We build radio-controlled racing aircraft and sell them through hobby dealers. Their customers want an FPV racing quadcopter that flies straight from the box.

1. 3,000 a year, at a middle price. Cost matters, but not at the expense of crash repairs.
2. 250 mm class, measured between diagonally opposite motor axes. With propellers fitted it must lie in a foam tray 350 x 350 x 65 mm.
3. No more than 600 g ready to fly. Full-throttle thrust of at least three times that day's take-off weight, in bursts.
4. It flies on the dealers' usual battery: three cells, 11.1 V, 1,600 mAh, 30C, XT60 plug, 34 x 84 x 24 mm. Some brands are up to 90 mm long. Pilots change it by hand between heats, without tools, with the craft standing on the ground.
5. 0.09 h (5.4 minutes) of mixed flying per charge, at an average of 190 W.
6. It must survive a 10 g landing on one front foot, about 50 N, and 4.5 N of thrust at any motor. It lands on damp grass.
7. Live video through a 5.8 GHz, 200 mW transmitter module, 30 x 19 x 6 mm, with an SMA jack. The aerial must not reach a propeller, however it is screwed on.
8. Lights front and rear, so that marshals can see its heading at dusk.
9. Many pilots strap a 70 g recording camera on top with a 15 mm strap. Leave room for it.
10. It carries our own flight controller board, 36 mm square, with holes on a 30.5 mm square and a USB port that stays reachable.
11. Propellers must not work loose in flight. A dealer must be able to replace a broken arm or motor with hex keys and a soldering iron.
12. We are a small parts-making and assembly shop. We cannot cut carbon fibre, and we pay for our own moulds, so avoid left and right versions unless flight demands them.

---

**What the throttle and the landing ask**

I budget 540 g at take-off: 410 g of craft and 130 g of battery. That weighs 5.3 N, so three times the weight is 15.9 N, or 4 N a rotor. The motors stand at x ±94 and y ±82.5 mm, nose toward -y, which gives the 250 mm diagonal. The closest pair is 165 mm apart.

A three-blade propeller of 125 mm leaves 40 mm between neighbouring discs. I estimate 4.4 N for 0.043 N m at 19,000 rpm, which a thrust stand must confirm. A 6 inch propeller also fits the spacing, but for the same thrust its torque grows with the diameter, to 0.043 x 152 / 125 = 0.052 N m. That is over the peak of the motors I choose.

I drive the propellers directly from outrunners with a 22 x 4 mm stator, wound for 2,300 rpm a volt. That gives 9.55 / 2,300 = 4.15 mN m an ampere, so full throttle takes 10.4 A plus the idle current, about 11 A. The speed controllers give 12 A lasting and 15 A for ten seconds. Four motors take 44 A from a pack good for 1.6 x 30 = 48 A. The motor is the limit: 0.035 N m lasting and 0.05 N m at the peak. Full throttle is therefore for bursts, as the brief allows.

The landing sets the airframe. A flat laminate arm 20 mm wide would see 50 N x 70 mm = 3,500 N mm at the deck's edge. At 50 MPa it needs to be 4.6 mm thick, and it still needs legs, deck spacers and a shelter for the speed controller. I choose a deep moulded arm that does all of this. Its two walls are 2.2 mm thick, end in feet under the motor and rise to 28 mm between the decks. The weakest place is 31 mm inboard of the motor axis, where the wall is 12 mm high. If one wall took the whole landing there, 50 x 32 / 52 mm³ gives 31 MPa, which glass-filled nylon bears: even damp it breaks only at about 100 MPa. The decks hold the root by a couple of about 50 x 80 / 28 = 140 N, shared by two M2 screws at each deck.

The arm goes to each corner by turning, never by mirroring. One mould makes all 12,000 a year. PA6-GF30 suits it, with the pockets opening up and down from a parting plane and slides for the grooved flanks.

**Decks without carbon**

Both plates are 1.5 mm phenolic laminate, routed. The power board is the upper layer of the lower deck, 1.6 mm thick, and carries the battery rail straight to the arm roots. Phenolic takes up water at its cut edges, so a 0.2 mm PET film lies between the two. The cropped battery-socket pins sit in a well of silicone.

**Getting the battery past the tail light**

On the roof, the battery would take the recording camera's place. Under the belly, it would need legs about 13 mm longer, and the tray has 2 mm left. I put it between the decks, in a bay 30 mm high. It cannot leave sideways, because the arm roots leave an opening of only about 70 mm for an 84 mm pack. It must leave rearwards, where the light bar stands.

A clip-on bar would get lost in the grass, so the bar folds back on a hinge. The hinge's axis lies in the deck's top plane. The bracket's middle is cut back to 0.5 mm ahead of that axis. After a quarter turn it therefore lies 0.5 mm above the deck, and the pack passes another 0.5 mm above it. The bar is then 7.3 mm off the floor. The arms' feet are 7 mm longer for its sake: without that it would hang 0.3 mm up, and any grass would hold it.

Two ball plungers press ahead of a ridge on the hinge lugs and keep the tail shut. At the slanted contact that is 2 x 6.5 N x 3.7 mm = 48 N mm before friction. I estimate 80 N mm with friction, to be tested. The tail weighs about 20 g with its centre 7.5 mm up, so 10 g asks only 15 N mm. An O-ring on each pin, squeezed by a fifth, holds the tail open.

The bracket, the lugs and the nose frame are milled from 6061. At 3,000 to 6,000 a year, and with bores across their thickness, they do not justify casting tools. The nose frame rings two headlights and the lens, and ties the decks together in front.

**Rotors that stay on**

One diagonal pair turns clockwise and the other anticlockwise, so here flight does demand two hands. Propellers, shafts and cap nuts come in both, and each nut tightens in running. The propellers are moulded in the arms' nylon. A cross hole in each nut's tip takes the 1.5 mm key of the frame screws.

Each shaft runs in two 683 bearings, pressed into a turned base from opposite ends. The gap between magnets and stator is only 0.2 mm, so the two seats must lie within 0.02 mm of each other's line. The shaft slides through the inner rings. A clip and a shim under the lower bearing hold it, and thrust pulls that bearing against its step. The bell cap is 7075 with five windows for cooling air. A steel ring carries the 14 magnets.

**Wires, heat and the aerial**

Each speed controller lies in its arm's first bay, with three leads to the motor. Its power pair is soldered to lands on the power board, and its signal lead plugs into the flight controller. Lamp and video plugs have different numbers of ways. The tail's lead has a loop of slack for the fold.

The video transmitter stands above the flight controller on a bent aluminium bracket, which leads its heat into the deck's copper and leaves the USB port free. Its right-angle aerial points out at the left. Turned straight forward, its tip still stays about 4 mm outside the propeller disc in plan.

**Building and mending**

Each arm is finished aside with motor and controller. Then come the bottom plate, film and board, and the arms, screwed from below and soldered while the deck is open. Controller, camera, nose and transmitter follow, then the roof on nine screws. The battery, tail and propellers go on last. To change an arm, a dealer takes off the roof, removes two belly screws, unsolders two leads and pulls one plug. The rear left arm also holds the end of the receiver's aerial, which must be drawn out first. The rear right arm's signal lead must be peeled off the dab of silicone that holds it to the deck.

**Against the list**

The model that follows can't be released until the buyer has answered on flying time, the thrust with the recording camera reaches three times the weight, and a trial on thick grass has shown that the light bar drops clear of the pack. Lacquer on the power board's lands and the throttle limit given at the end must come before release too.

- Volume and price: the processes suit 3,000 a year; not costed. Parts and assembly must be priced before I can call it a middle price.
- Class and tray: met. 250 mm diagonal; 313 x 290 x 63 mm over propellers, nuts and feet.
- Mass: met on the 540 g budget; to be weighed. The drawn pieces add up to about 523 g, and I estimate 17 g for the wires and the boards' small parts. I read the 600 g as without the recording camera; with it the craft weighs 540 + 70 = 610 g, 10 g too much if the buyer counts it.
- Thrust: 17.6 / 5.3 = 3.3 times the weight; to be tested. At the motors' lasting torque it falls to 2.7. With the recording camera the craft weighs 610 g, or 6.0 N, and 17.6 / 6.0 = 2.9, so there I count it as missed. Either 12 g must come off the craft, or each rotor must give 4.5 N, which the thrust stand has to show.
- Battery: met on firm, flat ground, missed on thick grass. It changes by hand with the craft standing. Its strap closes on the pack's right flank, within reach between the arm roots; closed under the belly, it would make the pilot tip the craft. The ends overlap by 19 mm there, and their grip is to be tested. The rear right signal lead lies on the deck below that spot, out of the fingers' way. The bay is 97 mm long and 36 mm wide between the lugs, and the tail opens by hand. Thick grass can still hold the bar up in the pack's way, so there the pilot would have to lift the craft, which the brief rules out. The tray leaves only 65 - 63 = 2 mm for longer feet; a trial on thick grass has to show whether the bar's 7.3 mm lets it drop clear. If it doesn't, the feet must grow, and beyond those 2 mm the buyer must allow a deeper tray.
- Flying time: 17.8 Wh / 190 W = 5.6 minutes, but only on an emptied pack. With a fifth held back it is 4.5 minutes, so I count this as missed in careful use. Meeting it takes 190 x 0.09 / 0.8 / 11.1 = 1.93 Ah, a pack about 26 g heavier, and with the recording camera the thrust has no margin for it. At the usual width and height it is also 84 x 1.93 / 1.6 = 101 mm long, too long for the 97 mm bay. Does the buyer want a craft enlarged for that pack, or will 4.5 minutes do?
- Landing and thrust: the arm's walls bear both; the screws and inserts at its root are to be drop-tested.
- Damp grass: to be tested. The motors are open for cooling, and their bearings have only shields. The power board's soldered lands lie open too and need lacquer, which isn't in the model yet.
- Aerial, lights and USB: met for the aerial, by its 4 mm in plan, and for the port, whose 11 mm opening lies clear ahead of the bracket's leg. Two 1 W headlights and a 1.5 W tail strip are fitted, but drawn in nearly the same colour. Marshals must try at dusk whether they can tell front from rear; if not, the strip must be red.
- Recording camera: met. Roof slots 24.5 mm long take the 15 mm strap, and at their outer ends the propeller discs still leave about 105 mm of width.
- Flight controller: met. Its case takes the 36 mm board on its own holes.
- Propellers: the handed threads tighten under power. Under hard braking only the nut's clamping holds, which is to be tested.
- Repair: met for an arm, and on paper for a motor. There the propeller's nut must come off too, and its hexagon alone would need an 8 mm spanner, so a 1.5 mm hex key turns it as a bar through the cross hole. The key bears about 0.35 mm³ x 1,500 MPa = 525 N mm, which clamps the hub with 525 / (0.2 x 5) = 525 N. That holds 525 x 0.15 x 4.5 = 350 N mm at the bell, seven times the motor's peak. Whether the key tightens the nut so far in practice is to be tested, and so is how much of the clamping lasts as the nylon hub creeps. Plugs at the arm roots would be quicker, but I preferred soldered joints at 11 A.
- Moulds: one for the arm; only the propeller needs two hands.

Three weak spots remain. A fresh pack can be asked for 54 A in the first seconds, above its lasting 48 A, and the motors then slightly pass their peak of 0.05 N m. Before release the flight controller must be set to hold the throttle back to 48 A, or 12 A a motor. I estimate the centre of mass just under 5 mm behind the motors' middle, so the rear pair carries about 53% of the weight. The long feet bend sooner sideways: one wall bears 6.7 mm³ x 50 MPa / 14.5 mm = 23 N there, about half of what a foot 7 mm shorter would, and is to be drop-tested.

design.py (build123d, millimetres) builds the pieces and their assembly, and ends with product, the parts list, where each made piece names the folder of its shop programs. Its other words: bodies: what moves as one, the first standing still; joins: how the copies of a body hold; joints: a tree, each at 0 in the pose drawn; holds_by: the pair that keeps a setting, or hand, or load; lifted: off the floor for this move; stops: copies that meet at the end of a range; followers: pushed along until they touch; cables: drawn only; order: each copy with the way it comes from, and how far; show: about six seconds of the product at work; in_place: wound, tied or threaded where it sits; yearly: how many are made in a year; spec: the ratings, loads, sizes and flows of such a product; drives: what moves each axis; balances: it walks, flies, swims or balances; tolerances: datums, sizes and fits that matter, by piece. Part 1 of 2:

FILE: design.py
import functools
import math

from build123d import *


# Airframe
MOTOR_X, MOTOR_Y = 94, 82.5
ARM_ANGLE = 28.5  # off the cross axis
CORNERS = [(1, -1), (-1, -1), (-1, 1), (1, 1)]  # front left, front right, rear right, rear left
SPIN = [-1, 1, -1, 1]  # seen from above, + is anticlockwise
BLADE_ANGLES = [93, 70, 33, 21]
PLATE_T, BOARD_T, CAP_T = 1.5, 1.6, 2
FILM_T = 0.2
DECK_Z, BAY_H = 15.5, 30  # the deck stands high enough to hold the folded tail clear of the ground
BOARD_Z = DECK_Z - BOARD_T
BELLY_Z = BOARD_Z - FILM_T - PLATE_T
ROOF_Z = DECK_Z + BAY_H
ROOT_Z = ROOF_Z - CAP_T
DRAFT, SHUT_OFF = 1, 4  # degrees; the second where the mould's halves meet in a window
FLOOR_R = 0.35  # inside corners of the moulded trays
M2, M2_PITCH, M2_CLEAR, LONG_L, SHORT_L, BAR_SCREW_L = 2, 0.4, 2.4, 8, 6, 4
INSERT_D, INSERT_L, SHORT_INSERT_L = 3, 4, 3
SHEET_T, BEND_R, SHEET_CORNER_R = 2, 2, 1  # the bent brackets of camera and transmitter
TAPE_T, SPACER = 0.5, (2.2, 4, 1.5)

# Arm: x runs outward, from the motor axis
PAD_D, PAD_Z, PAD_T, PAD_RELIEF_D = 27, 27.5, 3, 7.5
PART_Z = PAD_Z - PAD_T / 2
ARM_IN, ARM_OUT, FACET_H = 8, 10.2, 0.9  # half widths, and the rise of the facet at the root
TOP_SCREW_X, TOP_SCREW_Y, TOP_BOSS_D = -81.4, 6.9, 6.4
TOP_BOSS_H = SHORT_INSERT_L  # the pack passes under the rear bosses
LOW_SCREW_X, LOW_SCREW_Y, LOW_BOSS_D = -72.3, 6.7, 5.9
HEEL_X = -69
ARM_SIDE = [
    (TOP_SCREW_X, ROOT_Z), (-75, ROOT_Z), (-55, 37.8), (-50, 38.5), (-38, 36), (-31, 32.4), (-27, 32.8), (-11, PAD_Z),
    (7, PAD_Z), (6.8, 24), (6, 17), (2.7, 0), (-1, 0), (-4.5, 14.5), (-20, 17.6), (-36, 21.6), (-48, 21.6), (-68, 20.2),
    (HEEL_X, DECK_Z), (-79.6, DECK_Z), (-80, 29), (-80.4, 37),
]
FACET = [(-90, 25), (-56, 40.5), (-24, 9)]
FACET_BAND = 4
GROOVE = [(-27, 0.1, 18), (8, 0.9, 22)]  # x, depth, z
GROOVE_W, GROOVE_H = 7.5, 1.5
WEB_X, WEB_T, RIB_XS, RIB_T, BAY_END, BAY_R = -78, 2.4, (-50, -28), 2, -14.5, 1
LEAD_WAYS = [(WEB_X, 12, 34), (RIB_XS[0], 12, 33)]  # x, width, top: arches for the leads
NOTCH_W, NOTCH_Z = 6.4, 28
SHELF_X, SHELF_L, SHELF_T = -63, 18, 2  # carries the speed controller
TONGUE_X, TONGUE_W = -21.5, 6
BRIDGE_T, PIN_D = 2, 1.8
MOTOR_HOLES = [(r * math.cos(math.radians(a)), r * math.sin(math.radians(a))) for r, a in ((8, 45), (6, 135), (8, 225), (6, 315))]  # the 12 x 16 M2 motor cross: M3 heads have no room between the feet
CAP_X0, CAP_X1, CAP_R, CAP_HOLE_D = -85, -75.2, 3.3, 2

NOSE_Y, DECK_END, TAIL_Y = -86, 87.3, 94
ROOF_EAR_X, ROOF_EAR_W, ROOF_REAR_Y = -76, 10.8, 57.5
ROOF_NOSE_W, ROOF_WAIST_W, ROOF_WAIST_Y = 23.5, 27.7, 32
DECK_NOSE_W, DECK_WAIST_W, DECK_TAIL_W = 24.5, 31, 28
EDGE_R = 1.5
SLOT_X, SLOT_W, SLOT_L, SLOT_Y, TAIL_SLOT_Y = 16.5, 3.5, 24.5, 23.3, 70.5
SIGHT_D, AERIAL_HOLE_D, AERIAL_HOLE_Y = 3.6, 5, -74
TAB_Y, TAB_W, TAB_PLAY = -60.5, 7, 0.3
ROOF_SLOTS = [(12.3, 44, 10, 3), (13, -78.8, 9.5, 2), (0, -68, 20, 1.7), (0, TAB_Y, 9, 3)]  # x, y, length, width; alike on both sides
ROOF_HOLES = [(13, AERIAL_HOLE_Y, M2_CLEAR), (23, -7, 2), (8.3, 4.7, 2)]  # x, y, diameter; alike on both sides

# Nose frame: y runs up from the deck
NOSE_T, NOSE_W, NOSE_LEG, NOSE_BAR, NOSE_POSTS = 5, 44.4, 4.7, 1.8, (2.2, 4.6)
LAMP_X, LAMP_RING_D, LAMP_SEAT_D, LAMP_SEAT_H, LAMP_HOLE_D = 19.7, 19, 16.2, 1.5, 10.2
LAMP_H = BAY_H - LAMP_RING_D / 2
LENS_H, LENS_RING_D, LENS_HOLE_D = 16.8, 20.4, 17
WINDOW_R = 1.1
NOSE_SCREW_X, NOSE_SCREW_Y = (NOSE_W - NOSE_LEG) / 2, NOSE_Y + NOSE_T / 2
TAP_DEPTH = 5.8
LAMP_D, LAMP_PROUD, LAMP_FACE_D, LAMP_GLOW_D, LAMP_THREAD, LAMP_STEM, LAMP_NUT_AF, LAMP_NUT_H = 16, 3.5, 12.4, 10.5, 10, 11, 16, 5
CAMERA_W, CAMERA_T, CAMERA_L, LENS_D, CAMERA_SCREW = 22, 9, 24, 14, 8  # body behind the lens
MOUNT_W, MOUNT_HOLE_D, MOUNT_FOOT, MOUNT_SCREW_X, MOUNT_SCREW_AHEAD = 24, 8, 10, 8, 7
MOUNT_Y = TAB_Y + SHEET_T / 2  # its back

# Tail
BRACKET_W, BRACKET_H, BRACKET_T, BRACKET_R, BRACKET_Z = 52, 17, 5, 1.5, 13
BRACKET_WINDOW = (19, 8, 2)
SILL_H, RELIEF_T = 3.7, 1.8  # between the forks the bracket is cut back, so that it lies under the pack when folded
BAR_SCREW_X, BAR_BOSS_D, HEAD_SEAT_D, HEAD_SEAT_H = 14, 6, 4.2, 2.1
# The tail folds back on a hinge, so that the pack slides out of its bay
HINGE_Y, HINGE_PIN_D, HINGE_PIN_L, HINGE_BORE, TAIL_SWING = 91.3, 2, 8, 2.1, 138.8
LUG_X, LUG_T, LUG_L, LUG_H, LUG_R, LUG_FILLET, LUG_SCREW_Y = 20, 4, 11, 8.5, 2.3, 1.1, 83.5
FRICTION_CORD, FRICTION_GAP, FORK_H, FORK_R = 1.5, 1.2, 9.3, 1.6  # an O-ring on each pin, squeezed by a fifth, holds the open tail
FORK_W, FORK_X = LUG_T + FRICTION_GAP, LUG_X + FRICTION_GAP / 2
# A ball plunger in each fork drops in ahead of a greased ridge on the lug and keeps the tail shut, with 80 N mm in all
PLUNGER_D, PLUNGER_L, BALL_D, BALL_TRAVEL, PLUNGER_BORE = 3, 7, 2, 0.65, 3.1  # GN 614.3
PLUNGER_Y, PLUNGER_H = TAIL_Y - BRACKET_T / 2, 5.3  # its face, over the hinge's axis
RIDGE, RIDGE_R, VALLEY_H, RIDGE_SLOPES = (1, 4.75), 0.3, 4, (45, 30)  # the crest's centre is given from the hinge's axis
BALL_H = RIDGE[1] + math.sqrt((BALL_D / 2 + RIDGE_R) ** 2 - (HINGE_Y + RIDGE[0] - PLUNGER_Y) ** 2)
BALL_PRESET = BALL_H - BALL_D / 2 - (PLUNGER_H - BALL_TRAVEL)
BAR_L, BAR_H, BAR_T, BAR_WALL, BAR_Z = 134, 15.4, 5.5, 1.4, 23
BAR_RIB_XS, BAR_RIB_T, BAR_RIB_H, BAR_LEAD_X, BAR_LEAD_D = (-60, -36, 0, 36, 60), 1.2, 3.6, 46, 4
STRIP_L, STRIP_W, STRIP_T, GLOW_L, GLOW_W, GLOW_T = 130.6, 12, 1.2, 123, 8.5, 0.6

# Motor 2204, 12 teeth and 14 poles: z runs up from the pad
BELL_D, BELL_TOP, BELL_T, BELL_SEAM, SPIGOT_H, BELL_RECESS_D = 26, 16, 3, 12.2, 1.2, 22.4
BELL_HUB_D, BELL_HUB_Z = 9, 12  # under the spokes: lengthens the shaft's seat
GATE_RELIEF_H = 0.6  # in the cap's top, under the propeller's hub: clears the stub of its gate
RING_ID, RING_Z, RING_PLAY = 24.1, 4, 0.04  # the wall carries the magnets' flux under 1.7 T; the play is for the retaining compound
VENTS, VENT_CORE, VENT_R = 5, [(7.3, -0.9), (9.2, -1.8), (9.2, 1.8), (7.3, 0.9)], 1.6
SCOOP_CORE, SCOOP_R, SCOOP_DEPTH = [(7.3, -0.9), (15, -4.4), (15, 4.4), (7.3, 0.9)], 2.1, 1.7
BASE_T, BASE_NOTCH_W, BASE_NOTCH_R, STEP_D, STEP_BORE = 3, 6.5, 7.5, 9.6, 6
STATOR_D, STATOR_H, STATOR_Z, STATOR_BORE, YOKE_D, TEETH, TOOTH_W, SHOE_T, SLOT_GAP = 22, 4, 6.5, 8.6, 12, 12, 2, 0.8, 1.3
TUBE_D, TUBE_TOP = STATOR_BORE - 0.04, STATOR_Z + STATOR_H
COIL = [(6.3, 3, 6), (10, 4.6, 7)]  # radius, width, height
POLES, MAGNET_T, MAGNET_H, MAGNET_ARC = 14, 0.85, 5, 20
MAGNET_SLOT_W, MAGNET_SLOT_H = 4.3, 0.8  # notches in the spigot space the magnets evenly
BEARING_ID, BEARING_OD, BEARING_W, BEARING_RACE = 3, 7, 3, 4.3  # 683ZZ
BEARING_SEAT = 6.99  # 7 N7
JOURNAL_D = 2.99  # slides through both inner rings, so that no press force crosses the balls
SHAFT_END, SHOULDER_D, COLLAR_D, COLLAR_H, SEAT_D = -2, 4.2, 6.5, 1, 5.025
SHIM_T, END_PLAY, CLIP_GROOVE_D, CLIP_T, CLIP_D = 0.3, 0.05, 2.3, 0.6, 6  # DIN 6799 2.3; the shim is chosen to leave this end play
GROOVE_TOP = -SHIM_T - END_PLAY
GROOVE_BOTTOM = GROOVE_TOP - CLIP_T - 0.05
M5, M5_PITCH, STUD_TOP, STUD_THREAD = 5, 0.8, 29, 7.3
EDGE = 0.3

# Propeller of the 5 inch class, 3 inch pitch, three blades: 4.4 N for 0.043 N m at 19,000 rpm
BLADES, HUB_D, HUB_H, HUB_BORE = 3, 10, 7, 5.1
HUB_RECESS_D, HUB_RECESS_H = 8, 0.5  # takes the gate's mark
BLADE = [  # radius, chord, thickness, angle, lead of the middle, height of the middle
    (3.2, 6, 3.4, 0, 0, 3.8), (7, 8, 2.8, 12, 0, 3.8), (12, 11, 2.2, 20, 0, 3.8), (18, 13.4, 1.9, 23, 0, 3.7),
    (26, 14.4, 1.7, 22, 0, 3.6), (35, 13.8, 1.5, 19, 0, 4.1), (45, 11.8, 1.3, 15, 0, 4.8), (53, 9.6, 1.2, 13, 0, 5.4),
    (58.5, 7.6, 1.1, 11.7, -0.3, 5.8), (61.2, 5.2, 1, 11.2, -1.1, 5.8), (62.5, 2.6, 0.9, 11, -2.1, 5.6),
]
FOIL = [(0.5, 0), (0.46, 0.27), (0.3, 0.52), (0.05, 0.6), (-0.25, 0.46), (-0.46, 0.26), (-0.5, 0), (-0.46, -0.22), (-0.25, -0.32), (0.05, -0.4), (0.3, -0.4), (0.46, -0.25)]
NUT_AF, NUT_HEX_H, NUT_H, NUT_D, NUT_TIP_R, NUT_THREAD = 8, 3, 12.5, 7.8, 2.1, 7.2
NUT_KEY_D, NUT_KEY_H = 1.8, 10.2  # cross hole above the thread: a 1.5 mm hex key turns the nut

# Speed controller in the arm's first bay
ESC_X, ESC_L, ESC_W, ESC_T, ESC_BELOW, ESC_ABOVE, SLEEVE_T = -64, 24, 15, 1, 1.3, 2, 0.3
ESC_Z = PART_Z + TAPE_T + SLEEVE_T + ESC_BELOW
ESC_POWER_PAD, ESC_PHASE_PAD, ESC_SIGNAL_PAD = (-10, 4.4), (10, 4.4), (-10.4, 0.9)
SLEEVE_L = 20  # ends short of the motor's lands, which are soldered in the arm and lacquered
DECK_PAD_X, DECK_PAD_Y = -81.5, 2.6  # lands on top of the power board, in the arm's coordinates

# Flight controller: the 36 mm board on the 30.5 mm square, in its red case
FC_Y, FC_W, FC_R, FC_T, FC_HOLES, FC_HOLE_D, FC_Z = -26, 36, 2, 1.6, 30.5, 3, 3.2
CASE_W, CASE_R, CASE_H, CASE_WALL, CASE_POST = 39.4, 3.5, 12, 1.3, 2.6
CASE_SPLIT = FC_Z + FC_T
BOSS_D, PILOT_D, PILOT_DEPTH, USB_W, USB_H = 4.4, 1.7, 6, 11, 4.5
HEADER_X, HEADER_ROWS, HEADER_PITCH, HEADER_H, HEADER_PIN, HEADER_PIN_L, SERVO_PLUG_H = -12.5, 6, 2.54, 2.5, 0.64, 6, 14
HEADER_YS = [(k - (HEADER_ROWS - 1) / 2) * HEADER_PITCH for k in range(HEADER_ROWS)]

# Radio, video and supply
RECEIVER, RECEIVER_AT, AERIAL_Z = (6, 20, 13), (25, 4), 23
VTX, VTX_AT, VTX_Z, VTX_SCREW = (30, 19, 6), (8, -17), 31.5, 7  # over the controller's case, and clear of it
STAND_X, STAND_W, STAND_FOOT, STAND_SCREW_OUT, STAND_SCREW_PITCH, STAND_SHELF_L = 20.3, 12, 10, 7.2, 6, 23  # its leg stands behind the USB port
STAND_Y = VTX_AT[1] + (VTX[1] - STAND_W) / 2
SMA_D, SMA_PITCH, SMA_L, SMA_GRIP, SMA_NUT_AF, SMA_NUT_L = 6.35, 0.706, 9, 4, 8, 7  # SMA, 1/4-36
AERIAL_D, AERIAL_STEM, AERIAL_BEND_R, AERIAL_RISE, AERIAL_L, AERIAL_ROLL = 6, 2, 5, 90, 16, 15  # clear of the propellers at whatever angle it is screwed tight
BATTERY, BATTERY_R, GRIP = (34, 84, 24), 3, (26, 60, 1)  # the bay takes packs up to 35 x 94 x 24
BATTERY_Y = FC_Y + CASE_W / 2 + 1 + BATTERY[1] / 2
BATTERY_Z = DECK_Z + GRIP[2]
STRAP_W, STRAP_T, STRAP_LAP = 15, 1.2, 19
XT60, XT60_AT, XT60_PITCH, XT60_PIN_D, XT60_CAP_H = (8.2, 15.6, 15.5), (-23.4, 71.5), 7.2, 4.2, 8
XT60_PIN_L, XT60_RELIEF_D, FILM_RELIEF_D = 0.6, 7.5, 6.3  # under the board the cropped pins lie in a well of silicone
SOCKET_ENDS, SOCKET_W, SOCKET_H, SOCKET_PLUG_H, SOCKET_PITCH = 4.5, 4.2, 4.2, 2, 1.25  # JST GH
SOCKETS = {  # x, y, ways: sockets of one size are wired alike
    "camera": (0, -51, 3), "video": (9, -51, 3), "left lamp": (18, -65, 2), "right lamp": (-18, -65, 2), "tail": (23.2, 66, 2), "controller": (-9.5, -51, 4),
}
CONTACT_GRIP = 0.04
MAIN_WIRE, BRANCH_WIRE, PHASE_WIRE, SIGNAL_WIRE = 3.4, 1.8, 1.4, 0.9  # silicone wire of 14, 20, 22 and 28 AWG
TAIL_SLEEVE = 2.6
TAIL_LOOP = [(25, 68, 31, (0.4, 0.5, 0.8)), (34, 76, 36, (0.8, 0.6, -0.1)), (44, 83, 28, (0.4, 0.6, -0.7))]  # x, y, z, direction: the lead's slack for the folded tail
ESC_WIRE_Z = ESC_Z + ESC_T + BRANCH_WIRE / 2


def arm_place(k):
    """The arm at corner k."""
    sx, sy = CORNERS[k]
    heading = math.atan2(sy * math.sin(math.radians(ARM_ANGLE)), sx * math.cos(math.radians(ARM_ANGLE)))
    return Pos(sx * MOTOR_X, sy * MOTOR_Y) * Rot(0, 0, math.degrees(heading))


def on_arm(k, x, y):
    """A point of arm k, in plan."""
    point = (arm_place(k) * Pos(x, y)).position
    return point.X, point.Y


def pair(x, y):
    return [(x, y), (-x, y)]


def both_sides(half):
    """A closed outline from its half at +x."""
    return half + [(-x, y) for x, y in reversed(half)]


def ear_meets(x, ear_x):
    """The y at which the end of a rear ear, square to the arm at ear_x, crosses x."""
    angle = math.radians(ARM_ANGLE)
    return MOTOR_Y + (ear_x - (x - MOTOR_X) * math.cos(angle)) / math.sin(angle)


def padded(core, radius):
    """A polygon grown by a radius."""
    with BuildSketch() as sketch:
        Polygon(*core, align=None)
        offset(amount=radius)
    return sketch.sketch


def section(points):
    """The half section (radius, z) of a round piece."""
    with BuildSketch(Plane.XZ) as sketch:
        Polygon(*points, align=None)
    return sketch.sketch


def panel(x0, x1, width, radius, z):
    """A rounded rectangle from x0 to x1, at height z."""
    with BuildSketch(Plane.XY.offset(z)) as sketch:
        with Locations(((x0 + x1) / 2, 0)):
            RectangleRounded(x1 - x0, width, radius)
    return sketch.sketch


def room(x0, x1, width, radius, z0, z1, draft=DRAFT):
    """Two outlines of a pocket that opens from z0 to z1 by its draft."""
    grow = abs(z1 - z0) * math.tan(math.radians(draft))
    return [panel(x0, x1, width, radius, z0), panel(x0 - grow, x1 + grow, width + 2 * grow, radius + grow, z1)]


UP = (Align.CENTER, Align.CENTER, Align.MIN)
DOWN = (Align.CENTER, Align.CENTER, Align.MAX)
TOP_SCREWS = [on_arm(k, TOP_SCREW_X, side * TOP_SCREW_Y) for k in range(4) for side in (1, -1)]
LOW_SCREWS = [on_arm(k, LOW_SCREW_X, side * LOW_SCREW_Y) for k in range(4) for side in (1, -1)]
END_SCREWS = pair(NOSE_SCREW_X, NOSE_SCREW_Y) + pair(LUG_X, LUG_SCREW_Y)
FC_POSTS = [(sx * FC_HOLES / 2, sy * FC_HOLES / 2) for sx, sy in CORNERS]
FC_SCREWS = [(x, FC_Y + y) for x, y in FC_POSTS]
MOUNT_SCREWS = pair(MOUNT_SCREW_X, MOUNT_Y - MOUNT_SCREW_AHEAD)
VTX_SCREWS = [(VTX_AT[0] + side * VTX_SCREW, VTX_AT[1]) for side in (1, -1)]
STAND_SCREWS = [(STAND_X + STAND_SCREW_OUT, STAND_Y + side * STAND_SCREW_PITCH / 2) for side in (1, -1)]


# ---- Airframe

def arm_side():
    """The arm's outline from the side."""
    with BuildSketch(Plane.XZ) as sketch:
        Polygon(*ARM_SIDE, align=None)
    return sketch.sketch


def lead_way(x, width, top):
    """An arch through a cross wall of the arm, open below."""
    lean = top * math.tan(math.radians(SHUT_OFF))
    with BuildSketch(Plane.YZ.offset(x)) as sketch:
        Polygon((-width / 2 - lean, 0), (width / 2 + lean, 0), (width / 2, top), (-width / 2, top), align=None)
        fillet(sketch.vertices().group_by(Axis.Y)[-1], 2 * BAY_R)
    return sketch.sketch


@functools.cache
def make_arm():
    """Two deep faceted walls that end in feet, tied by a web, two ribs and the motor pad."""
    over, pad_r, under = ROOF_Z, PAD_D / 2, PAD_Z - PAD_T
    bays = [(WEB_X + WEB_T / 2, RIB_XS[0] - RIB_T / 2), (RIB_XS[0] + RIB_T / 2, RIB_XS[1] - RIB_T / 2), (RIB_XS[1] + RIB_T / 2, BAY_END)]
    with BuildPart() as arm:
        extrude(arm_side(), amount=ARM_OUT + FACET_H, both=True)
        for side in (1, -1):
            for y, drop in ((ARM_OUT, 0), (ARM_OUT + 2 * FACET_H, 2 * FACET_BAND)):
                with BuildSketch(Plane.XZ.offset(side * y)):
                    ridge = [(x, z - drop) for x, z in FACET]
                    Polygon(*ridge, (ridge[-1][0], -10), (PAD_D, -10), (PAD_D, over), (ridge[0][0], over), align=None)
            loft(ruled=True, mode=Mode.SUBTRACT)
            for x, depth, z in GROOVE:
                with BuildSketch(Plane.YZ.offset(x)):
                    root, mouth = side * (ARM_OUT - depth), side * (ARM_OUT - depth + GROOVE_H)
                    Polygon((root, z), (mouth, z - GROOVE_W / 2), (mouth, z + GROOVE_W / 2), align=None)
            loft(ruled=True, mode=Mode.SUBTRACT)
        for x0, x1 in bays:
            for z in (over, -1):
                loft(room(x0, x1, 2 * ARM_IN, BAY_R, PART_Z, z), ruled=True, mode=Mode.SUBTRACT)
        lean = PAD_T / 2 * math.tan(math.radians(DRAFT))
        for z0, z1 in ((PAD_Z, over), (under, -1)):
            loft(room(BAY_END - 4, pad_r, 2 * (ARM_IN + lean), BAY_R, z0, z1), ruled=True, mode=Mode.SUBTRACT)
        loft(room(CAP_X0 - 5, WEB_X - WEB_T / 2, 2 * ARM_IN, BAY_R / 3, ROOT_Z - BRIDGE_T, 0), ruled=True, mode=Mode.SUBTRACT)

        # Ways for the leads
        for way in LEAD_WAYS:
            extrude(lead_way(*way), amount=WEB_T / 2 + 0.2, both=True, mode=Mode.SUBTRACT)
        loft(room(RIB_XS[1] - 3, RIB_XS[1] + 3, NOTCH_W, BAY_R, NOTCH_Z, over, 5), ruled=True, mode=Mode.SUBTRACT)

        # Motor pad, and the tongue that carries the motor's leads
        revolve(section([(0, under), (ARM_OUT + 0.3, under), (pad_r - 0.5, under + 0.5), (pad_r, PART_Z), (pad_r - 0.12, PAD_Z), (0, PAD_Z)]))
        with BuildSketch(Plane.XY.offset(under)):
            with Locations((TONGUE_X / 2, 0)):
                SlotOverall(-TONGUE_X, TONGUE_W)
        extrude(amount=PAD_T)
        with Locations((0, 0, under)):
            Cylinder(PAD_RELIEF_D / 2, PAD_T, align=UP, mode=Mode.SUBTRACT)
            with Locations(*MOTOR_HOLES):
                Cylinder(M2_CLEAR / 2, PAD_T, align=UP, mode=Mode.SUBTRACT)

        # Root: bosses for the inserts, and the pin that locates the cap
        taper = math.tan(math.radians(DRAFT))
        with Locations(*[(TOP_SCREW_X, side * TOP_SCREW_Y, ROOT_Z) for side in (1, -1)]):
            Cone(TOP_BOSS_D / 2 - TOP_BOSS_H * taper, TOP_BOSS_D / 2, TOP_BOSS_H, align=DOWN)
        with Locations(*[(LOW_SCREW_X, side * LOW_SCREW_Y, PART_Z) for side in (1, -1)]):
            Cone(LOW_BOSS_D / 2 - (PART_Z - DECK_Z) * taper, LOW_BOSS_D / 2, PART_Z - DECK_Z, align=DOWN)
        with Locations((TOP_SCREW_X, 0, ROOT_Z)):
            Box(2 * BRIDGE_T, 2 * TOP_SCREW_Y, BRIDGE_T, align=DOWN)
            Cone(PIN_D / 2, PIN_D / 2 - 0.1, CAP_T - EDGE, align=UP)
        with Locations((SHELF_X, 0, PART_Z)):
            Box(SHELF_L, ARM_IN + ARM_OUT, SHELF_T, align=DOWN)
        with Locations(*[(TOP_SCREW_X, side * TOP_SCREW_Y, ROOT_Z) for side in (1, -1)]):
            Cylinder(INSERT_D / 2, TOP_BOSS_H, align=DOWN, mode=Mode.SUBTRACT)
        with Locations(*[(LOW_SCREW_X, side * LOW_SCREW_Y, DECK_Z) for side in (1, -1)]):
            Cylinder(INSERT_D / 2, INSERT_L + 0.3, align=UP, mode=Mode.SUBTRACT)
            Cone(INSERT_D / 2 - 0.1, M2_CLEAR / 2, PART_Z - DECK_Z, align=UP, mode=Mode.SUBTRACT)
    return arm.part


def cap_corners():
    """Corners (x, y, radius) of the arm cap, about its middle hole."""
    x0, x1 = CAP_X0 - TOP_SCREW_X, CAP_X1 - TOP_SCREW_X
    return [(x0, -ARM_OUT, CAP_R), (x1, -ARM_OUT, 1), (x1, ARM_OUT, 1), (x0, ARM_OUT, CAP_R)]


def make_arm_cap():
    """The red plate between an arm's root and the top plate."""
    with BuildPart() as cap:
        with BuildSketch() as sketch:
            Polygon(*[corner[:2] for corner in cap_corners()], align=None)
            for x, y, radius in cap_corners():
                fillet(sketch.vertices().sort_by_distance((x, y, 0))[0], radius)
            Circle(CAP_HOLE_D / 2, mode=Mode.SUBTRACT)
            with Locations((0, TOP_SCREW_Y), (0, -TOP_SCREW_Y)):
                Circle(M2_CLEAR / 2, mode=Mode.SUBTRACT)
        extrude(amount=CAP_T)
    return cap.part


def make_top_plate():
    ear_x, ear_y = on_arm(3, ROOF_EAR_X, -ROOF_EAR_W)
    half = [
        (LAMP_X - 3, NOSE_SCREW_Y), (ROOF_NOSE_W, NOSE_Y + 8), (ROOF_NOSE_W, -ear_meets(ROOF_NOSE_W, ROOF_EAR_X)),
        (ear_x, -ear_y), (ROOF_WAIST_W, -ROOF_WAIST_Y), (ROOF_WAIST_W, ROOF_WAIST_Y), (ear_x, ear_y),
        (ear_x - (ROOF_REAR_Y - ear_y) * math.tan(math.radians(ARM_ANGLE)), ROOF_REAR_Y),
    ]
    with BuildPart() as plate:
        with BuildSketch() as sketch:
            Polygon(*both_sides(half), align=None)
            fillet(sketch.vertices(), EDGE_R)
            with Locations((0, NOSE_SCREW_Y)):
                Circle(NOSE_T / 2)
            fillet(sketch.vertices().filter_by(lambda v: 1 < abs(v.X) < NOSE_T), EDGE_R)
            with Locations(*pair(SLOT_X, SLOT_Y), *pair(SLOT_X, -SLOT_Y)):
                SlotOverall(SLOT_L, SLOT_W, rotation=90, mode=Mode.SUBTRACT)
            for x, y, length, width in ROOF_SLOTS:
                with Locations(*set(pair(x, y))):
                    SlotOverall(length, width, mode=Mode.SUBTRACT)
        extrude(amount=PLATE_T)
        with Locations(*TOP_SCREWS, (0, NOSE_SCREW_Y)):
            Hole(M2_CLEAR / 2)
        with Locations(*[on_arm(k, TOP_SCREW_X, 0) for k in range(4)]):
            Hole(SIGHT_D / 2)
        with Locations((0, AERIAL_HOLE_Y)):
            Hole(AERIAL_HOLE_D / 2)
        for x, y, size in ROOF_HOLES:
            with Locations(*pair(x, y)):
                Hole(size / 2)
    return plate.part


def deck_outline():
    """Outline and slots that the bottom plate and the power board share."""
    ear_x, ear_y = on_arm(3, HEEL_X, -ARM_OUT - FACET_H)
    waist_y = ear_y - (ear_x - DECK_WAIST_W) * math.tan(math.radians(ARM_ANGLE))
    half = [
        (NOSE_W / 2, NOSE_Y), (DECK_NOSE_W, NOSE_Y + 4), (DECK_NOSE_W, -ear_meets(DECK_NOSE_W, HEEL_X)), (ear_x, -ear_y),
        (DECK_WAIST_W, -waist_y), (DECK_WAIST_W, waist_y), (ear_x, ear_y), (DECK_TAIL_W, ear_meets(DECK_TAIL_W, HEEL_X)), (DECK_TAIL_W, DECK_END),
    ]
    with BuildSketch() as sketch:
        Polygon(*both_sides(half), align=None)
        fillet(sketch.vertices(), EDGE_R)
        with Locations(*pair(SLOT_X, SLOT_Y), *pair(SLOT_X, TAIL_SLOT_Y)):
            SlotOverall(SLOT_L, SLOT_W, rotation=90, mode=Mode.SUBTRACT)
    return sketch.sketch


BELLY_SCREWS = LOW_SCREWS + END_SCREWS + MOUNT_SCREWS + STAND_SCREWS
DECK_SCREWS = BELLY_SCREWS + FC_SCREWS
XT60_PINS = [(XT60_AT[0], XT60_AT[1] + side * XT60_PITCH / 2) for side in (1, -1)]


def make_underlay(thickness, relief):
    """A sheet under the power board, cut away round the battery socket's pins."""
    with BuildPart() as sheet:
        extrude(deck_outline(), amount=thickness)
        with Locations(*DECK_SCREWS):
            Hole(M2_CLEAR / 2)
        with BuildSketch():
            with Locations(XT60_AT):
                SlotCenterToCenter(XT60_PITCH, relief, rotation=90)
        extrude(amount=thickness, mode=Mode.SUBTRACT)
    return sheet.part


def make_bottom_plate():
    """Phenolic belly."""
    return make_underlay(PLATE_T, XT60_RELIEF_D)


def make_insulating_film():
    return make_underlay(FILM_T, FILM_RELIEF_D)


def make_potting():
    """Silicone that fills the belly's well round the battery socket's pins; z = 0 is the belly."""
    with BuildPart() as potting:
        for relief, height in ((XT60_RELIEF_D, PLATE_T), (FILM_RELIEF_D, PLATE_T + FILM_T)):
            with BuildSketch():
                SlotCenterToCenter(XT60_PITCH, relief, rotation=90)
            extrude(amount=height)
        with Locations((0, 0, PLATE_T + FILM_T)):
            with GridLocations(1, XT60_PITCH, 1, 2):
                Cylinder(XT60_PIN_D / 2, XT60_PIN_L, align=DOWN, mode=Mode.SUBTRACT)
    return potting.part


def make_power_board():
    """The upper layer of the lower deck."""
    with BuildPart() as board:
        extrude(deck_outline(), amount=BOARD_T)
        with Locations(*DECK_SCREWS):
            Hole(M2_CLEAR / 2)
        with Locations(*XT60_PINS):
            Hole((XT60_PIN_D + 0.3) / 2)
    return board.part


# ---- Nose and tail

def nose_windows():
    """The four windows between the rings; their corners keep the cutter's radius."""
    with BuildSketch() as cores:
        for post, y0, y1, x1 in ((NOSE_POSTS[0], NOSE_BAR, LENS_H, NOSE_W / 2 - NOSE_LEG), (NOSE_POSTS[1], LAMP_H, BAY_H - NOSE_BAR, LAMP_X)):
            with Locations(*pair((post / 2 + x1) / 2, (y0 + y1) / 2)):
                Rectangle(x1 - post / 2 - 2 * WINDOW_R, y1 - y0 - 2 * WINDOW_R)
        with Locations((0, LENS_H)):
            Circle(LENS_RING_D / 2 + WINDOW_R, mode=Mode.SUBTRACT)
        with Locations(*pair(LAMP_X, LAMP_H)):
            Circle(LAMP_RING_D / 2 + WINDOW_R, mode=Mode.SUBTRACT)
    with BuildSketch() as windows:
        for core in cores.faces():
            add(Face(core.outer_wire().offset_2d(WINDOW_R)))
    return windows.sketch


def nose_outline():
    with BuildSketch() as sketch:
        Rectangle(NOSE_W, LAMP_H, align=(Align.CENTER, Align.MIN))
        with Locations((0, LAMP_H)):
            SlotCenterToCenter(2 * LAMP_X, LAMP_RING_D)
        fillet(sketch.vertices().filter_by(lambda v: 1 < v.Y < LAMP_H - 1 and abs(v.X) > LAMP_X + 1), 2.2)
        fillet(sketch.vertices().group_by(Axis.Y)[0], 1)
    return sketch.sketch


def make_nose_frame():
    """Three rings for the headlights and the lens, on two legs; the front is at +z."""
    with BuildPart() as nose:
        extrude(nose_outline(), amount=NOSE_T)
        extrude(nose_windows(), amount=NOSE_T, dir=(0, 0, 1), mode=Mode.SUBTRACT)
        with Locations((0, LENS_H, NOSE_T)):
            Hole(LENS_HOLE_D / 2)
        with Locations(*[(x, y, NOSE_T) for x, y in pair(LAMP_X, LAMP_H)]):
            CounterBoreHole(LAMP_HOLE_D / 2, LAMP_SEAT_D / 2, LAMP_SEAT_H)
        with Locations(*[Pos(x, 0, NOSE_T / 2) * Rot(-90, 0, 0) for x in (NOSE_SCREW_X, -NOSE_SCREW_X)]):
            Cylinder(M2 / 2, TAP_DEPTH, align=UP, mode=Mode.SUBTRACT)
            Cylinder((M2 - M2_PITCH) / 2, TAP_DEPTH + 3 * M2_PITCH, align=UP, mode=Mode.SUBTRACT)
        with Locations(Pos(0, BAY_H, NOSE_T / 2) * Rot(90, 0, 0)):
            Cylinder(M2 / 2, BAY_H - LENS_H, align=UP, mode=Mode.SUBTRACT)
    return nose.part


def mount_outline(low):
    """The camera mount's upright from y = low up, with its tab."""
    shoulder = BAY_H - TAB_PLAY
    half = [(MOUNT_W / 2, low), (MOUNT_W / 2, shoulder), (TAB_W / 2, shoulder), (TAB_W / 2, BAY_H + PLATE_T)]
    with BuildSketch() as sketch:
        Polygon(*both_sides(half), align=None)
        fillet(sketch.vertices().filter_by(lambda v: v.Y > LENS_H and abs(v.X) > TAB_W), EDGE_R)
        with Locations((0, LENS_H)):
            Circle(MOUNT_HOLE_D / 2, mode=Mode.SUBTRACT)
            with Locations(*pair(CAMERA_SCREW, 0)):
                Circle(M2_CLEAR / 2, mode=Mode.SUBTRACT)
    return sketch.sketch


def make_camera_mount():
    """Bent bulkhead: its foot is screwed to the deck, and its tab stands in the roof; the front is at +z."""
    bend = BEND_R + SHEET_T
    with BuildPart() as mount:
        with BuildSketch(Plane.YZ) as foot:
            Polygon((bend + 1, 0), (bend + 1, SHEET_T), (SHEET_T, SHEET_T), (SHEET_T, MOUNT_FOOT), (0, MOUNT_FOOT), (0, 0), align=None)
            for corner, radius in (((0, 0, 0), bend), ((SHEET_T, SHEET_T, 0), BEND_R)):
                fillet(foot.vertices().sort_by_distance(corner)[0], radius)
        extrude(amount=MOUNT_W / 2, both=True)
        fillet(mount.edges().filter_by(Axis.Y).group_by(Axis.Z)[-1], SHEET_CORNER_R)
        extrude(mount_outline(bend), amount=SHEET_T, dir=(0, 0, 1))
        with Locations(*[Pos(x, 0, MOUNT_SCREW_AHEAD) * Rot(-90, 0, 0) for x in (MOUNT_SCREW_X, -MOUNT_SCREW_X)]):
            Cylinder(M2 / 2, SHEET_T, align=UP, mode=Mode.SUBTRACT)
    return mount.part


def ridge_points():
    """The lug's ridge from behind: the foot of the ramp, the crest's corner, and the foot of the steep flank."""
    front, rear = (math.radians(angle) for angle in RIDGE_SLOPES)
    lean, reach = (front - rear) / 2, RIDGE_R / math.cos((front + rear) / 2)
    x, y = RIDGE[0] - reach * math.sin(lean), RIDGE[1] + reach * math.cos(lean)
    return [(LUG_R, y - (LUG_R - x) * math.tan(rear)), (x, y), (x - (y - VALLEY_H) / math.tan(front), VALLEY_H)]


def make_hinge_lug():
    """Stands on the deck's end, about the hinge's axis; its step stops the tail upright, and its ridge catches the plunger."""
    stop, (heel, crest, toe) = TAIL_Y - BRACKET_T - HINGE_Y, ridge_points()
    with BuildPart() as lug:
        with BuildSketch() as sketch:
            Polygon((-LUG_L, 0), (LUG_R, 0), heel, crest, toe, (stop, VALLEY_H), (stop, LUG_H), (-LUG_L, LUG_H), align=None)
            Circle(LUG_R)
            for corner in ((-LUG_R, 0), heel, toe, (stop, VALLEY_H), (-LUG_L, LUG_H)):
                fillet(sketch.vertices().sort_by_distance((*corner, 0))[0], LUG_FILLET)
            fillet(sketch.vertices().sort_by_distance((*crest, 0))[0], RIDGE_R)
            Circle(HINGE_PIN_D / 2, mode=Mode.SUBTRACT)
        extrude(amount=LUG_T)
        with Locations(Pos(LUG_SCREW_Y - HINGE_Y, 0, LUG_T / 2) * Rot(-90, 0, 0)):
            Cylinder(M2 / 2, LUG_H, align=UP, mode=Mode.SUBTRACT)
    return lug.part


def make_plunger_body():
    """Smooth body with the spring inside; z = 0 is its face."""
    with BuildPart() as body:
        Cylinder(PLUNGER_D / 2, PLUNGER_L, align=UP)
        Cylinder(BALL_D / 2 + 0.03, BALL_D + BALL_TRAVEL, align=UP, mode=Mode.SUBTRACT)
    return body.part


def make_plunger_ball():
    with BuildPart() as ball:
        Sphere(BALL_D / 2)
    return ball.part


def make_hinge_pin():
    """ISO 8752, as squeezed in its hole."""
    with BuildPart() as pin:
        Cylinder((HINGE_PIN_D + CONTACT_GRIP) / 2, HINGE_PIN_L, align=DOWN)
        Hole(HINGE_PIN_D / 2 - 0.4)
    return pin.part


def make_friction_ring():
    with BuildPart() as ring:
        Torus((HINGE_PIN_D + FRICTION_CORD) / 2, FRICTION_CORD / 2)
    return ring.part


def bracket_outline():
    """A block with a fork for each lug, and a raised sill between them."""
    inner, outer = FORK_X - FORK_W / 2, FORK_X + FORK_W / 2
    half = [(inner, SILL_H), (inner, FORK_H), (outer, FORK_H), (outer, 0), (BRACKET_W / 2, 0), (BRACKET_W / 2, BRACKET_H)]
    with BuildSketch() as sketch:
        Polygon(*both_sides(half), align=None)
        fillet(sketch.vertices().filter_by_position(Axis.Y, FORK_H - 1, FORK_H + 1), FORK_R)
        fillet(sketch.vertices().filter_by(lambda v: abs(v.X) > outer + 1), BRACKET_R)
    return sketch.sketch


PLUNGER_FLOOR = DECK_Z + PLUNGER_H + PLUNGER_L - BRACKET_Z


def make_tail_bracket():
    """The hinge's red leaf, which carries the light bar; the front is at +z."""
    with BuildPart() as bracket:
        extrude(bracket_outline(), amount=BRACKET_T)
        with BuildSketch():
            with Locations((0, BAR_Z - BRACKET_Z)):
                RectangleRounded(*BRACKET_WINDOW)
        extrude(amount=BRACKET_T, mode=Mode.SUBTRACT)
        with Locations((0, BRACKET_H / 2, BRACKET_T)):
            Box(2 * LUG_X - LUG_T, BRACKET_H, RELIEF_T, align=DOWN, mode=Mode.SUBTRACT)
        with Locations(*[(x, y, BRACKET_T - RELIEF_T) for x, y in pair(BAR_SCREW_X, BAR_Z - BRACKET_Z)]):
            CounterBoreHole(M2_CLEAR / 2, HEAD_SEAT_D / 2, HEAD_SEAT_H)
        with Locations(*[Pos(side * BRACKET_W / 2, DECK_Z - BRACKET_Z, TAIL_Y - HINGE_Y) * Rot(0, side * 90, 0) for side in (1, -1)]):
            Cylinder(HINGE_BORE / 2, BRACKET_W / 2 - FORK_X, align=DOWN, mode=Mode.SUBTRACT)
        with Locations(*[Pos(x, y, TAIL_Y - PLUNGER_Y) * Rot(-90, 0, 0) for x, y in pair(FORK_X, PLUNGER_FLOOR)]):
            Cylinder(PLUNGER_BORE / 2, PLUNGER_L, align=DOWN, mode=Mode.SUBTRACT)
    return bracket.part


def make_tail_housing():
    """Long tray for the light strip, open toward +z."""
    with BuildPart() as housing:
        loft(room(-BAR_L / 2, BAR_L / 2, BAR_H, 1.5, BAR_T, 0, -DRAFT), ruled=True)
        inside = BAR_L / 2 - BAR_WALL
        loft(room(-inside, inside, BAR_H - 2 * BAR_WALL, 0.6, BAR_T, BAR_WALL, -DRAFT), ruled=True, mode=Mode.SUBTRACT)
        fillet(housing.faces().filter_by(Plane.XY).sort_by(Axis.Z)[1].edges(), FLOOR_R)
        with Locations(*[(x, 0, BAR_WALL) for x in BAR_RIB_XS]):  # ribs under the strip
            Box(BAR_RIB_T, BAR_H - BAR_WALL, BAR_RIB_H - BAR_WALL, align=UP)
        with Locations(*[(x, y, BAR_WALL) for x, y in pair(BAR_SCREW_X, 0)]):
            Cone(BAR_BOSS_D / 2, BAR_BOSS_D / 2 - 0.1, BAR_RIB_H - BAR_WALL, align=UP)
        with Locations(*pair(BAR_SCREW_X, 0)):
            Hole(INSERT_D / 2)
        with Locations((-BAR_LEAD_X, 0)):
            Hole(BAR_LEAD_D / 2)
    return housing.part


def make_tail_strip():
    with BuildPart() as strip:
        with BuildSketch():
            RectangleRounded(STRIP_L, STRIP_W, 1)
        extrude(amount=STRIP_T)
    return strip.part


def make_tail_emitter():
    with BuildPart() as emitter:
        with BuildSketch(Plane.XY.offset(STRIP_T)):
            RectangleRounded(GLOW_L, GLOW_W, 2)
        extrude(amount=GLOW_T)
    return emitter.part


def make_headlight():
    """Bolt-in lamp; z = 0 is the face that bears in the nose."""
    front = LAMP_SEAT_H + LAMP_PROUD
    with BuildPart() as lamp:
        revolve(section([
            (0, -LAMP_STEM), (LAMP_THREAD / 2, -LAMP_STEM), (LAMP_THREAD / 2, 0), (LAMP_D / 2, 0), (LAMP_D / 2, LAMP_SEAT_H + 1),
            (LAMP_FACE_D / 2, front), (LAMP_GLOW_D / 2, front), (LAMP_GLOW_D / 2, front - 1.5), (0, front - 1.5),
        ]))
    return lamp.part


def make_headlight_emitter():
    front = LAMP_SEAT_H + LAMP_PROUD
    with BuildPart() as emitter:
        with BuildSketch(Plane.XZ):
            with BuildLine():
                Polyline((0, front + 0.5), (0, front - 1.5), (LAMP_GLOW_D / 2, front - 1.5), (LAMP_GLOW_D / 2, front - 0.3))
                TangentArc((0, front + 0.5), (LAMP_GLOW_D / 2, front - 0.3), tangent=(1, 0))
            make_face()
        revolve()
    return emitter.part


def make_headlight_nut():
    with BuildPart() as nut:
        with BuildSketch():
            RegularPolygon(LAMP_NUT_AF / 2, 6, major_radius=False)
        extrude(amount=LAMP_NUT_H)
        flat, corner = LAMP_NUT_AF / 2, LAMP_NUT_AF / 2 + 1.3
        revolve(section([(LAMP_THREAD / 2, 0), (flat, 0), (corner, 1), (corner, LAMP_NUT_H - 1), (flat, LAMP_NUT_H), (LAMP_THREAD / 2, LAMP_NUT_H)]), mode=Mode.INTERSECT)
    return nut.part


def make_camera():
    """Cased board camera with an M12 lens; z = 0 is its back."""
    r = LENS_D / 2
    with BuildPart() as camera:
        with BuildSketch():
            RectangleRounded(CAMERA_W, CAMERA_W, 2)
        extrude(amount=CAMERA_T)
        revolve(section([
            (0, CAMERA_T), (r + 0.5, CAMERA_T), (r + 0.5, CAMERA_T + 6), (r - 1, CAMERA_T + 6), (r - 1, CAMERA_L - 5), (r, CAMERA_L - 5),
            (r, CAMERA_L - 0.5), (r - 0.5, CAMERA_L), (r - 1.6, CAMERA_L), (r - 3.4, CAMERA_L - 1.5), (0, CAMERA_L - 1.5),
        ]))
        with Locations(*pair(CAMERA_SCREW, 0)):
            Cylinder(M2 / 2, TAP_DEPTH, align=UP, mode=Mode.SUBTRACT)
    return camera.part


def make_camera_lens():
    floor, r = CAMERA_L - 1.5, LENS_D / 2 - 3.6
    with BuildPart() as lens:
        with BuildSketch(Plane.XZ):
            with BuildLine():
                Polyline((0, floor + 1.2), (0, floor), (r, floor))
                TangentArc((0, floor + 1.2), (r, floor), tangent=(1, 0))
            make_face()
        revolve()
    return lens.part


# ---- Motor

def base_section():
    """Half section of the motor base, from the lower bearing seat round to the upper."""
    r, seat, tube = BELL_D / 2, BEARING_SEAT / 2, TUBE_D / 2
    return [
        (STEP_BORE / 2, BEARING_W), (seat, BEARING_W), (seat, EDGE), (seat + EDGE, 0), (r - EDGE, 0), (r, EDGE), (r, BASE_T - 1), (r - 1, BASE_T),
        (STEP_D / 2, BASE_T), (STEP_D / 2, STATOR_Z), (tube, STATOR_Z), (tube, TUBE_TOP - 0.2), (tube - 0.2, TUBE_TOP),
        (seat + 0.2, TUBE_TOP), (seat, TUBE_TOP - 0.2), (seat, TUBE_TOP - BEARING_W), (STEP_BORE / 2, TUBE_TOP - BEARING_W),
    ]


def make_motor_base():
    """Flange with four air notches, and the tube for both bearings and the stator."""
    with BuildPart() as base:
        revolve(section(base_section()))
        with BuildSketch():
            with PolarLocations(BASE_NOTCH_R + BASE_NOTCH_W, 4):
                SlotOverall(2 * BASE_NOTCH_W, BASE_NOTCH_W)
        extrude(amount=BASE_T, mode=Mode.SUBTRACT)
        with Locations(*MOTOR_HOLES):
            Cylinder(M2 / 2, BASE_T, align=UP, mode=Mode.SUBTRACT)
    return base.part


def make_stator():
    """Coated stack of laminations."""
    with BuildPart() as stator:
        with BuildSketch(Plane.XY.offset(STATOR_Z)):
            Circle(STATOR_D / 2)
            Circle(STATOR_D / 2 - SHOE_T, mode=Mode.SUBTRACT)
            with PolarLocations(STATOR_D / 2, TEETH, start_angle=180 / TEETH):
                Rectangle(4 * SHOE_T, SLOT_GAP, mode=Mode.SUBTRACT)
            with PolarLocations((STATOR_D - SHOE_T) / 4, TEETH):
                Rectangle((STATOR_D - SHOE_T) / 2, TOOTH_W)
            Circle(YOKE_D / 2)
            Circle(STATOR_BORE / 2, mode=Mode.SUBTRACT)
        extrude(amount=STATOR_H)
    return stator.part


def make_winding():
    """Twelve coils, and the ring of wire that links them into three phases."""
    with BuildPart() as coil:
        for radius, width, height in COIL:
            with BuildSketch(Plane.YZ.offset(radius)):
                RectangleRounded(width, height, 0.4 * width)
        loft(ruled=True)
        Box(STATOR_D, TOOTH_W, STATOR_H, mode=Mode.SUBTRACT)
    with BuildPart() as winding:
        with Locations((0, 0, STATOR_Z + STATOR_H / 2)):
            with PolarLocations(0, TEETH):
                add(coil.part)
        revolve(section([(5.5, STATOR_Z - 1.2), (7, STATOR_Z - 1.2), (7, STATOR_Z - 0.3), (5.5, STATOR_Z - 0.3)]))
    return winding.part


def bell_section():
    """Half section of the bell cap, from its bore over the top to its recess."""
    r, spigot, low, ceiling = BELL_D / 2, (RING_ID - RING_PLAY) / 2, BELL_SEAM - SPIGOT_H - MAGNET_SLOT_H, BELL_TOP - BELL_T
    return [
        (M5 / 2, BELL_HUB_Z + 0.2), (M5 / 2, BELL_TOP - GATE_RELIEF_H), (HUB_RECESS_D / 2, BELL_TOP - GATE_RELIEF_H), (HUB_RECESS_D / 2, BELL_TOP),
        (r - 0.6, BELL_TOP), (r, BELL_TOP - 0.6), (r, BELL_SEAM), (spigot, BELL_SEAM),
        (spigot, low + 0.2), (spigot - 0.2, low), (BELL_RECESS_D / 2, low), (BELL_RECESS_D / 2, ceiling),
        (BELL_HUB_D / 2, ceiling), (BELL_HUB_D / 2, BELL_HUB_Z), (M5 / 2 + 0.2, BELL_HUB_Z),
    ]


def make_bell_cap():
    """Five spokes on a hub, with a scoop and a vent between each two; a notch for each magnet."""
    with BuildPart() as cap:
        revolve(section(bell_section()))
        for core, radius, depth in ((SCOOP_CORE, SCOOP_R, SCOOP_DEPTH), (VENT_CORE, VENT_R, BELL_T)):
            outline = padded(core, radius)
            with BuildSketch(Plane.XY.offset(BELL_TOP)):
                with PolarLocations(0, VENTS):
                    add(outline)
            extrude(amount=-depth, mode=Mode.SUBTRACT)
        with BuildSketch(Plane.XY.offset(BELL_SEAM - SPIGOT_H)):
            with PolarLocations(BELL_RECESS_D / 2, POLES):
                Rectangle(MAGNET_SLOT_W, MAGNET_SLOT_W)
        extrude(amount=-MAGNET_SLOT_H, mode=Mode.SUBTRACT)
    return cap.part


def make_flux_ring():
    with BuildPart() as ring:
        with Locations((0, 0, RING_Z)):
            Cylinder(BELL_D / 2, BELL_SEAM - RING_Z, align=UP)
            Cylinder(RING_ID / 2, BELL_SEAM - RING_Z, align=UP, mode=Mode.SUBTRACT)
        chamfer(ring.edges().filter_by(GeomType.CIRCLE).group_by(Axis.Z)[-1], 0.15)
    return ring.part


def make_magnet():
    outer, top = RING_ID / 2 - 0.02, BELL_SEAM - SPIGOT_H
    with BuildPart() as magnet:
        revolve(section([(outer - MAGNET_T + 0.02, top - MAGNET_H), (outer, top - MAGNET_H), (outer, top), (outer - MAGNET_T + 0.02, top)]), revolution_arc=MAGNET_ARC)
    return magnet.part


def make_shaft():
    """Journal with the clip's groove, a collar under the bell cap, and the M5 stud."""
    journal, collar_top = JOURNAL_D / 2, BELL_HUB_Z
    with BuildPart() as shaft:
        revolve(section([
            (0, SHAFT_END), (journal - EDGE, SHAFT_END), (journal, SHAFT_END + EDGE), (journal, GROOVE_BOTTOM), (CLIP_GROOVE_D / 2, GROOVE_BOTTOM),
            (CLIP_GROOVE_D / 2, GROOVE_TOP), (journal, GROOVE_TOP), (journal, TUBE_TOP), (SHOULDER_D / 2, TUBE_TOP), (SHOULDER_D / 2, collar_top - COLLAR_H),
            (COLLAR_D / 2, collar_top - COLLAR_H), (COLLAR_D / 2, collar_top), (SEAT_D / 2, collar_top), (SEAT_D / 2, BELL_TOP - EDGE), (M5 / 2, BELL_TOP),
            (M5 / 2, STUD_TOP - 0.6), (M5 / 2 - 0.6, STUD_TOP), (0, STUD_TOP),
        ]))
    return shaft.part


def make_washer(bore, outside, height):
    """A plain ring: a bearing's race, a spacer or a shim."""
    with BuildPart() as washer:
        Cylinder(outside / 2, height, align=UP)
        Cylinder(bore / 2, height, align=UP, mode=Mode.SUBTRACT)
    return washer.part

def make_clip():
    with BuildPart() as clip:
        with BuildSketch():
            Circle(CLIP_D / 2)
            Circle(CLIP_GROOVE_D / 2, mode=Mode.SUBTRACT)
            Rectangle(CLIP_D, 0.85 * CLIP_GROOVE_D, align=(Align.MIN, Align.CENTER), mode=Mode.SUBTRACT)
        extrude(amount=CLIP_T)
    return clip.part


# ---- Propellers

def blade_plane(row, spin):
    """The plane of one blade section: x along the chord toward the leading edge, y up from it."""
    radius, _, _, angle, lead, height = row
    chord = Vector(0, spin * math.cos(math.radians(angle)), math.sin(math.radians(angle)))
    return Plane(origin=(radius, spin * lead, height), x_dir=chord, z_dir=(spin, 0, 0))


@functools.cache
def make_propeller(spin):
    """Three twisted blades on a hub; spin is +1 for the anticlockwise hand."""
    with BuildPart() as blade:
        for row in BLADE:
            with BuildSketch(blade_plane(row, spin)):
                with BuildLine():
                    Spline(*[(u * row[1], v * row[2]) for u, v in FOIL], periodic=True)
                make_face()
        loft()
    waist = HUB_D / 2 - HUB_H / 2 * math.tan(math.radians(DRAFT))
    with BuildPart() as propeller:
        revolve(section([
            (HUB_BORE / 2, HUB_RECESS_H), (HUB_RECESS_D / 2 - 0.1, HUB_RECESS_H), (HUB_RECESS_D / 2, 0), (waist, 0),
            (HUB_D / 2, HUB_H / 2), (waist, HUB_H), (HUB_BORE / 2, HUB_H),
        ]))
        with PolarLocations(0, BLADES):
            add(blade.part)
    return propeller.part


def make_propeller_ccw():
    return make_propeller(1)


def make_propeller_cw():
    return make_propeller(-1)


def nut_flank():
    """Radius of the cap nut's flank, and the point (radius, z) where it meets the round tip."""
    r, rise = NUT_D / 2, NUT_H - NUT_TIP_R - NUT_HEX_H
    flank = (r * r + rise * rise - NUT_TIP_R ** 2) / (2 * (r - NUT_TIP_R))
    share = flank / (flank - NUT_TIP_R)
    return flank, (r - flank + (flank - r) * share, NUT_HEX_H + rise * share)


def make_cap_nut():
    """Pointed nut on a hexagon."""
    _, joint = nut_flank()
    with BuildPart() as nut:
        with BuildSketch():
            RegularPolygon(NUT_AF / 2, 6, major_radius=False)
        extrude(amount=NUT_HEX_H)
        with BuildSketch(Plane.XZ):
            with BuildLine():
                Polyline((0, NUT_H), (0, NUT_HEX_H), (NUT_D / 2, NUT_HEX_H))
                TangentArc((NUT_D / 2, NUT_HEX_H), joint, tangent=(0, 1))
                TangentArc((0, NUT_H), joint, tangent=(1, 0))
            make_face()
        revolve()
        Cylinder(M5 / 2, NUT_THREAD, align=UP, mode=Mode.SUBTRACT)
        Cylinder((M5 - M5_PITCH) / 2, NUT_THREAD + 1.3, align=UP, mode=Mode.SUBTRACT)
        with Locations(Pos(0, 0, NUT_KEY_H) * Rot(0, 90, 0)):
            Cylinder(NUT_KEY_D / 2, NUT_AF, mode=Mode.SUBTRACT)
    return nut.part


# ---- Electronics

def make_slab(length, width, height, radius=1):
    """A board, a pad of tape or a plain module."""
    with BuildPart() as slab:
        with BuildSketch():
            RectangleRounded(length, width, radius)
        extrude(amount=height)
    return slab.part


def make_esc_board():
    return make_slab(ESC_L, ESC_W, ESC_T)


def make_esc_sleeve():
    """Heat-shrink sleeve round the board and its parts."""
    with BuildPart() as sleeve:
        with BuildSketch(Plane.YZ):
            with Locations((0, (ESC_T + ESC_ABOVE - ESC_BELOW) / 2)):
                RectangleRounded(ESC_W + 2 * SLEEVE_T, ESC_BELOW + ESC_T + ESC_ABOVE + 2 * SLEEVE_T, 0.8 + SLEEVE_T)
                RectangleRounded(ESC_W, ESC_BELOW + ESC_T + ESC_ABOVE, 0.8, mode=Mode.SUBTRACT)
        extrude(amount=SLEEVE_L)
    return sleeve.part


HEADER_PINS = [(HEADER_X + k * HEADER_PITCH, y) for y in HEADER_YS for k in (-1, 0, 1)]


def make_controller_board():
    with BuildPart() as board:
        with BuildSketch():
            RectangleRounded(FC_W, FC_W, FC_R)
        extrude(amount=FC_T)
        with Locations(*FC_POSTS):
            Hole(FC_HOLE_D / 2)
        with Locations(*HEADER_PINS):
            Hole(0.5)
    return board.part


def case_room(z, grow):
    """The inside of the case at height z, between its four corner posts."""
    with BuildSketch(Plane.XY.offset(z)) as sketch:
        inside, between = CASE_W - 2 * CASE_WALL + 2 * grow, FC_HOLES - 2 * CASE_POST + 2 * grow
        Rectangle(inside, between)
        Rectangle(between, inside)
        fillet(sketch.vertices().filter_by(lambda v: max(abs(v.X), abs(v.Y)) < FC_HOLES / 2), CASE_POST)
        fillet(sketch.vertices().filter_by(lambda v: max(abs(v.X), abs(v.Y)) > FC_W / 2), 0.6)
    return sketch.sketch


def make_case_tray():
    """Lower half of the controller's case: the board lies on its corner posts."""
    half, inside, taper = CASE_W / 2, CASE_W / 2 - CASE_WALL, math.tan(math.radians(DRAFT))
    with BuildPart() as tray:
        loft(room(-half, half, CASE_W, CASE_R, CASE_SPLIT, 0, -DRAFT), ruled=True)
        loft(room(-inside, inside, 2 * inside, FC_R, CASE_SPLIT, FC_Z, -DRAFT), ruled=True, mode=Mode.SUBTRACT)
        loft([case_room(z, (z - CASE_SPLIT) * taper) for z in (CASE_WALL, FC_Z)], ruled=True, mode=Mode.SUBTRACT)
        fillet(tray.faces().filter_by(Plane.XY).sort_by(Axis.Z)[1].edges(), FLOOR_R)
        with Locations(*FC_POSTS):
            Hole(M2_CLEAR / 2)
    return tray.part
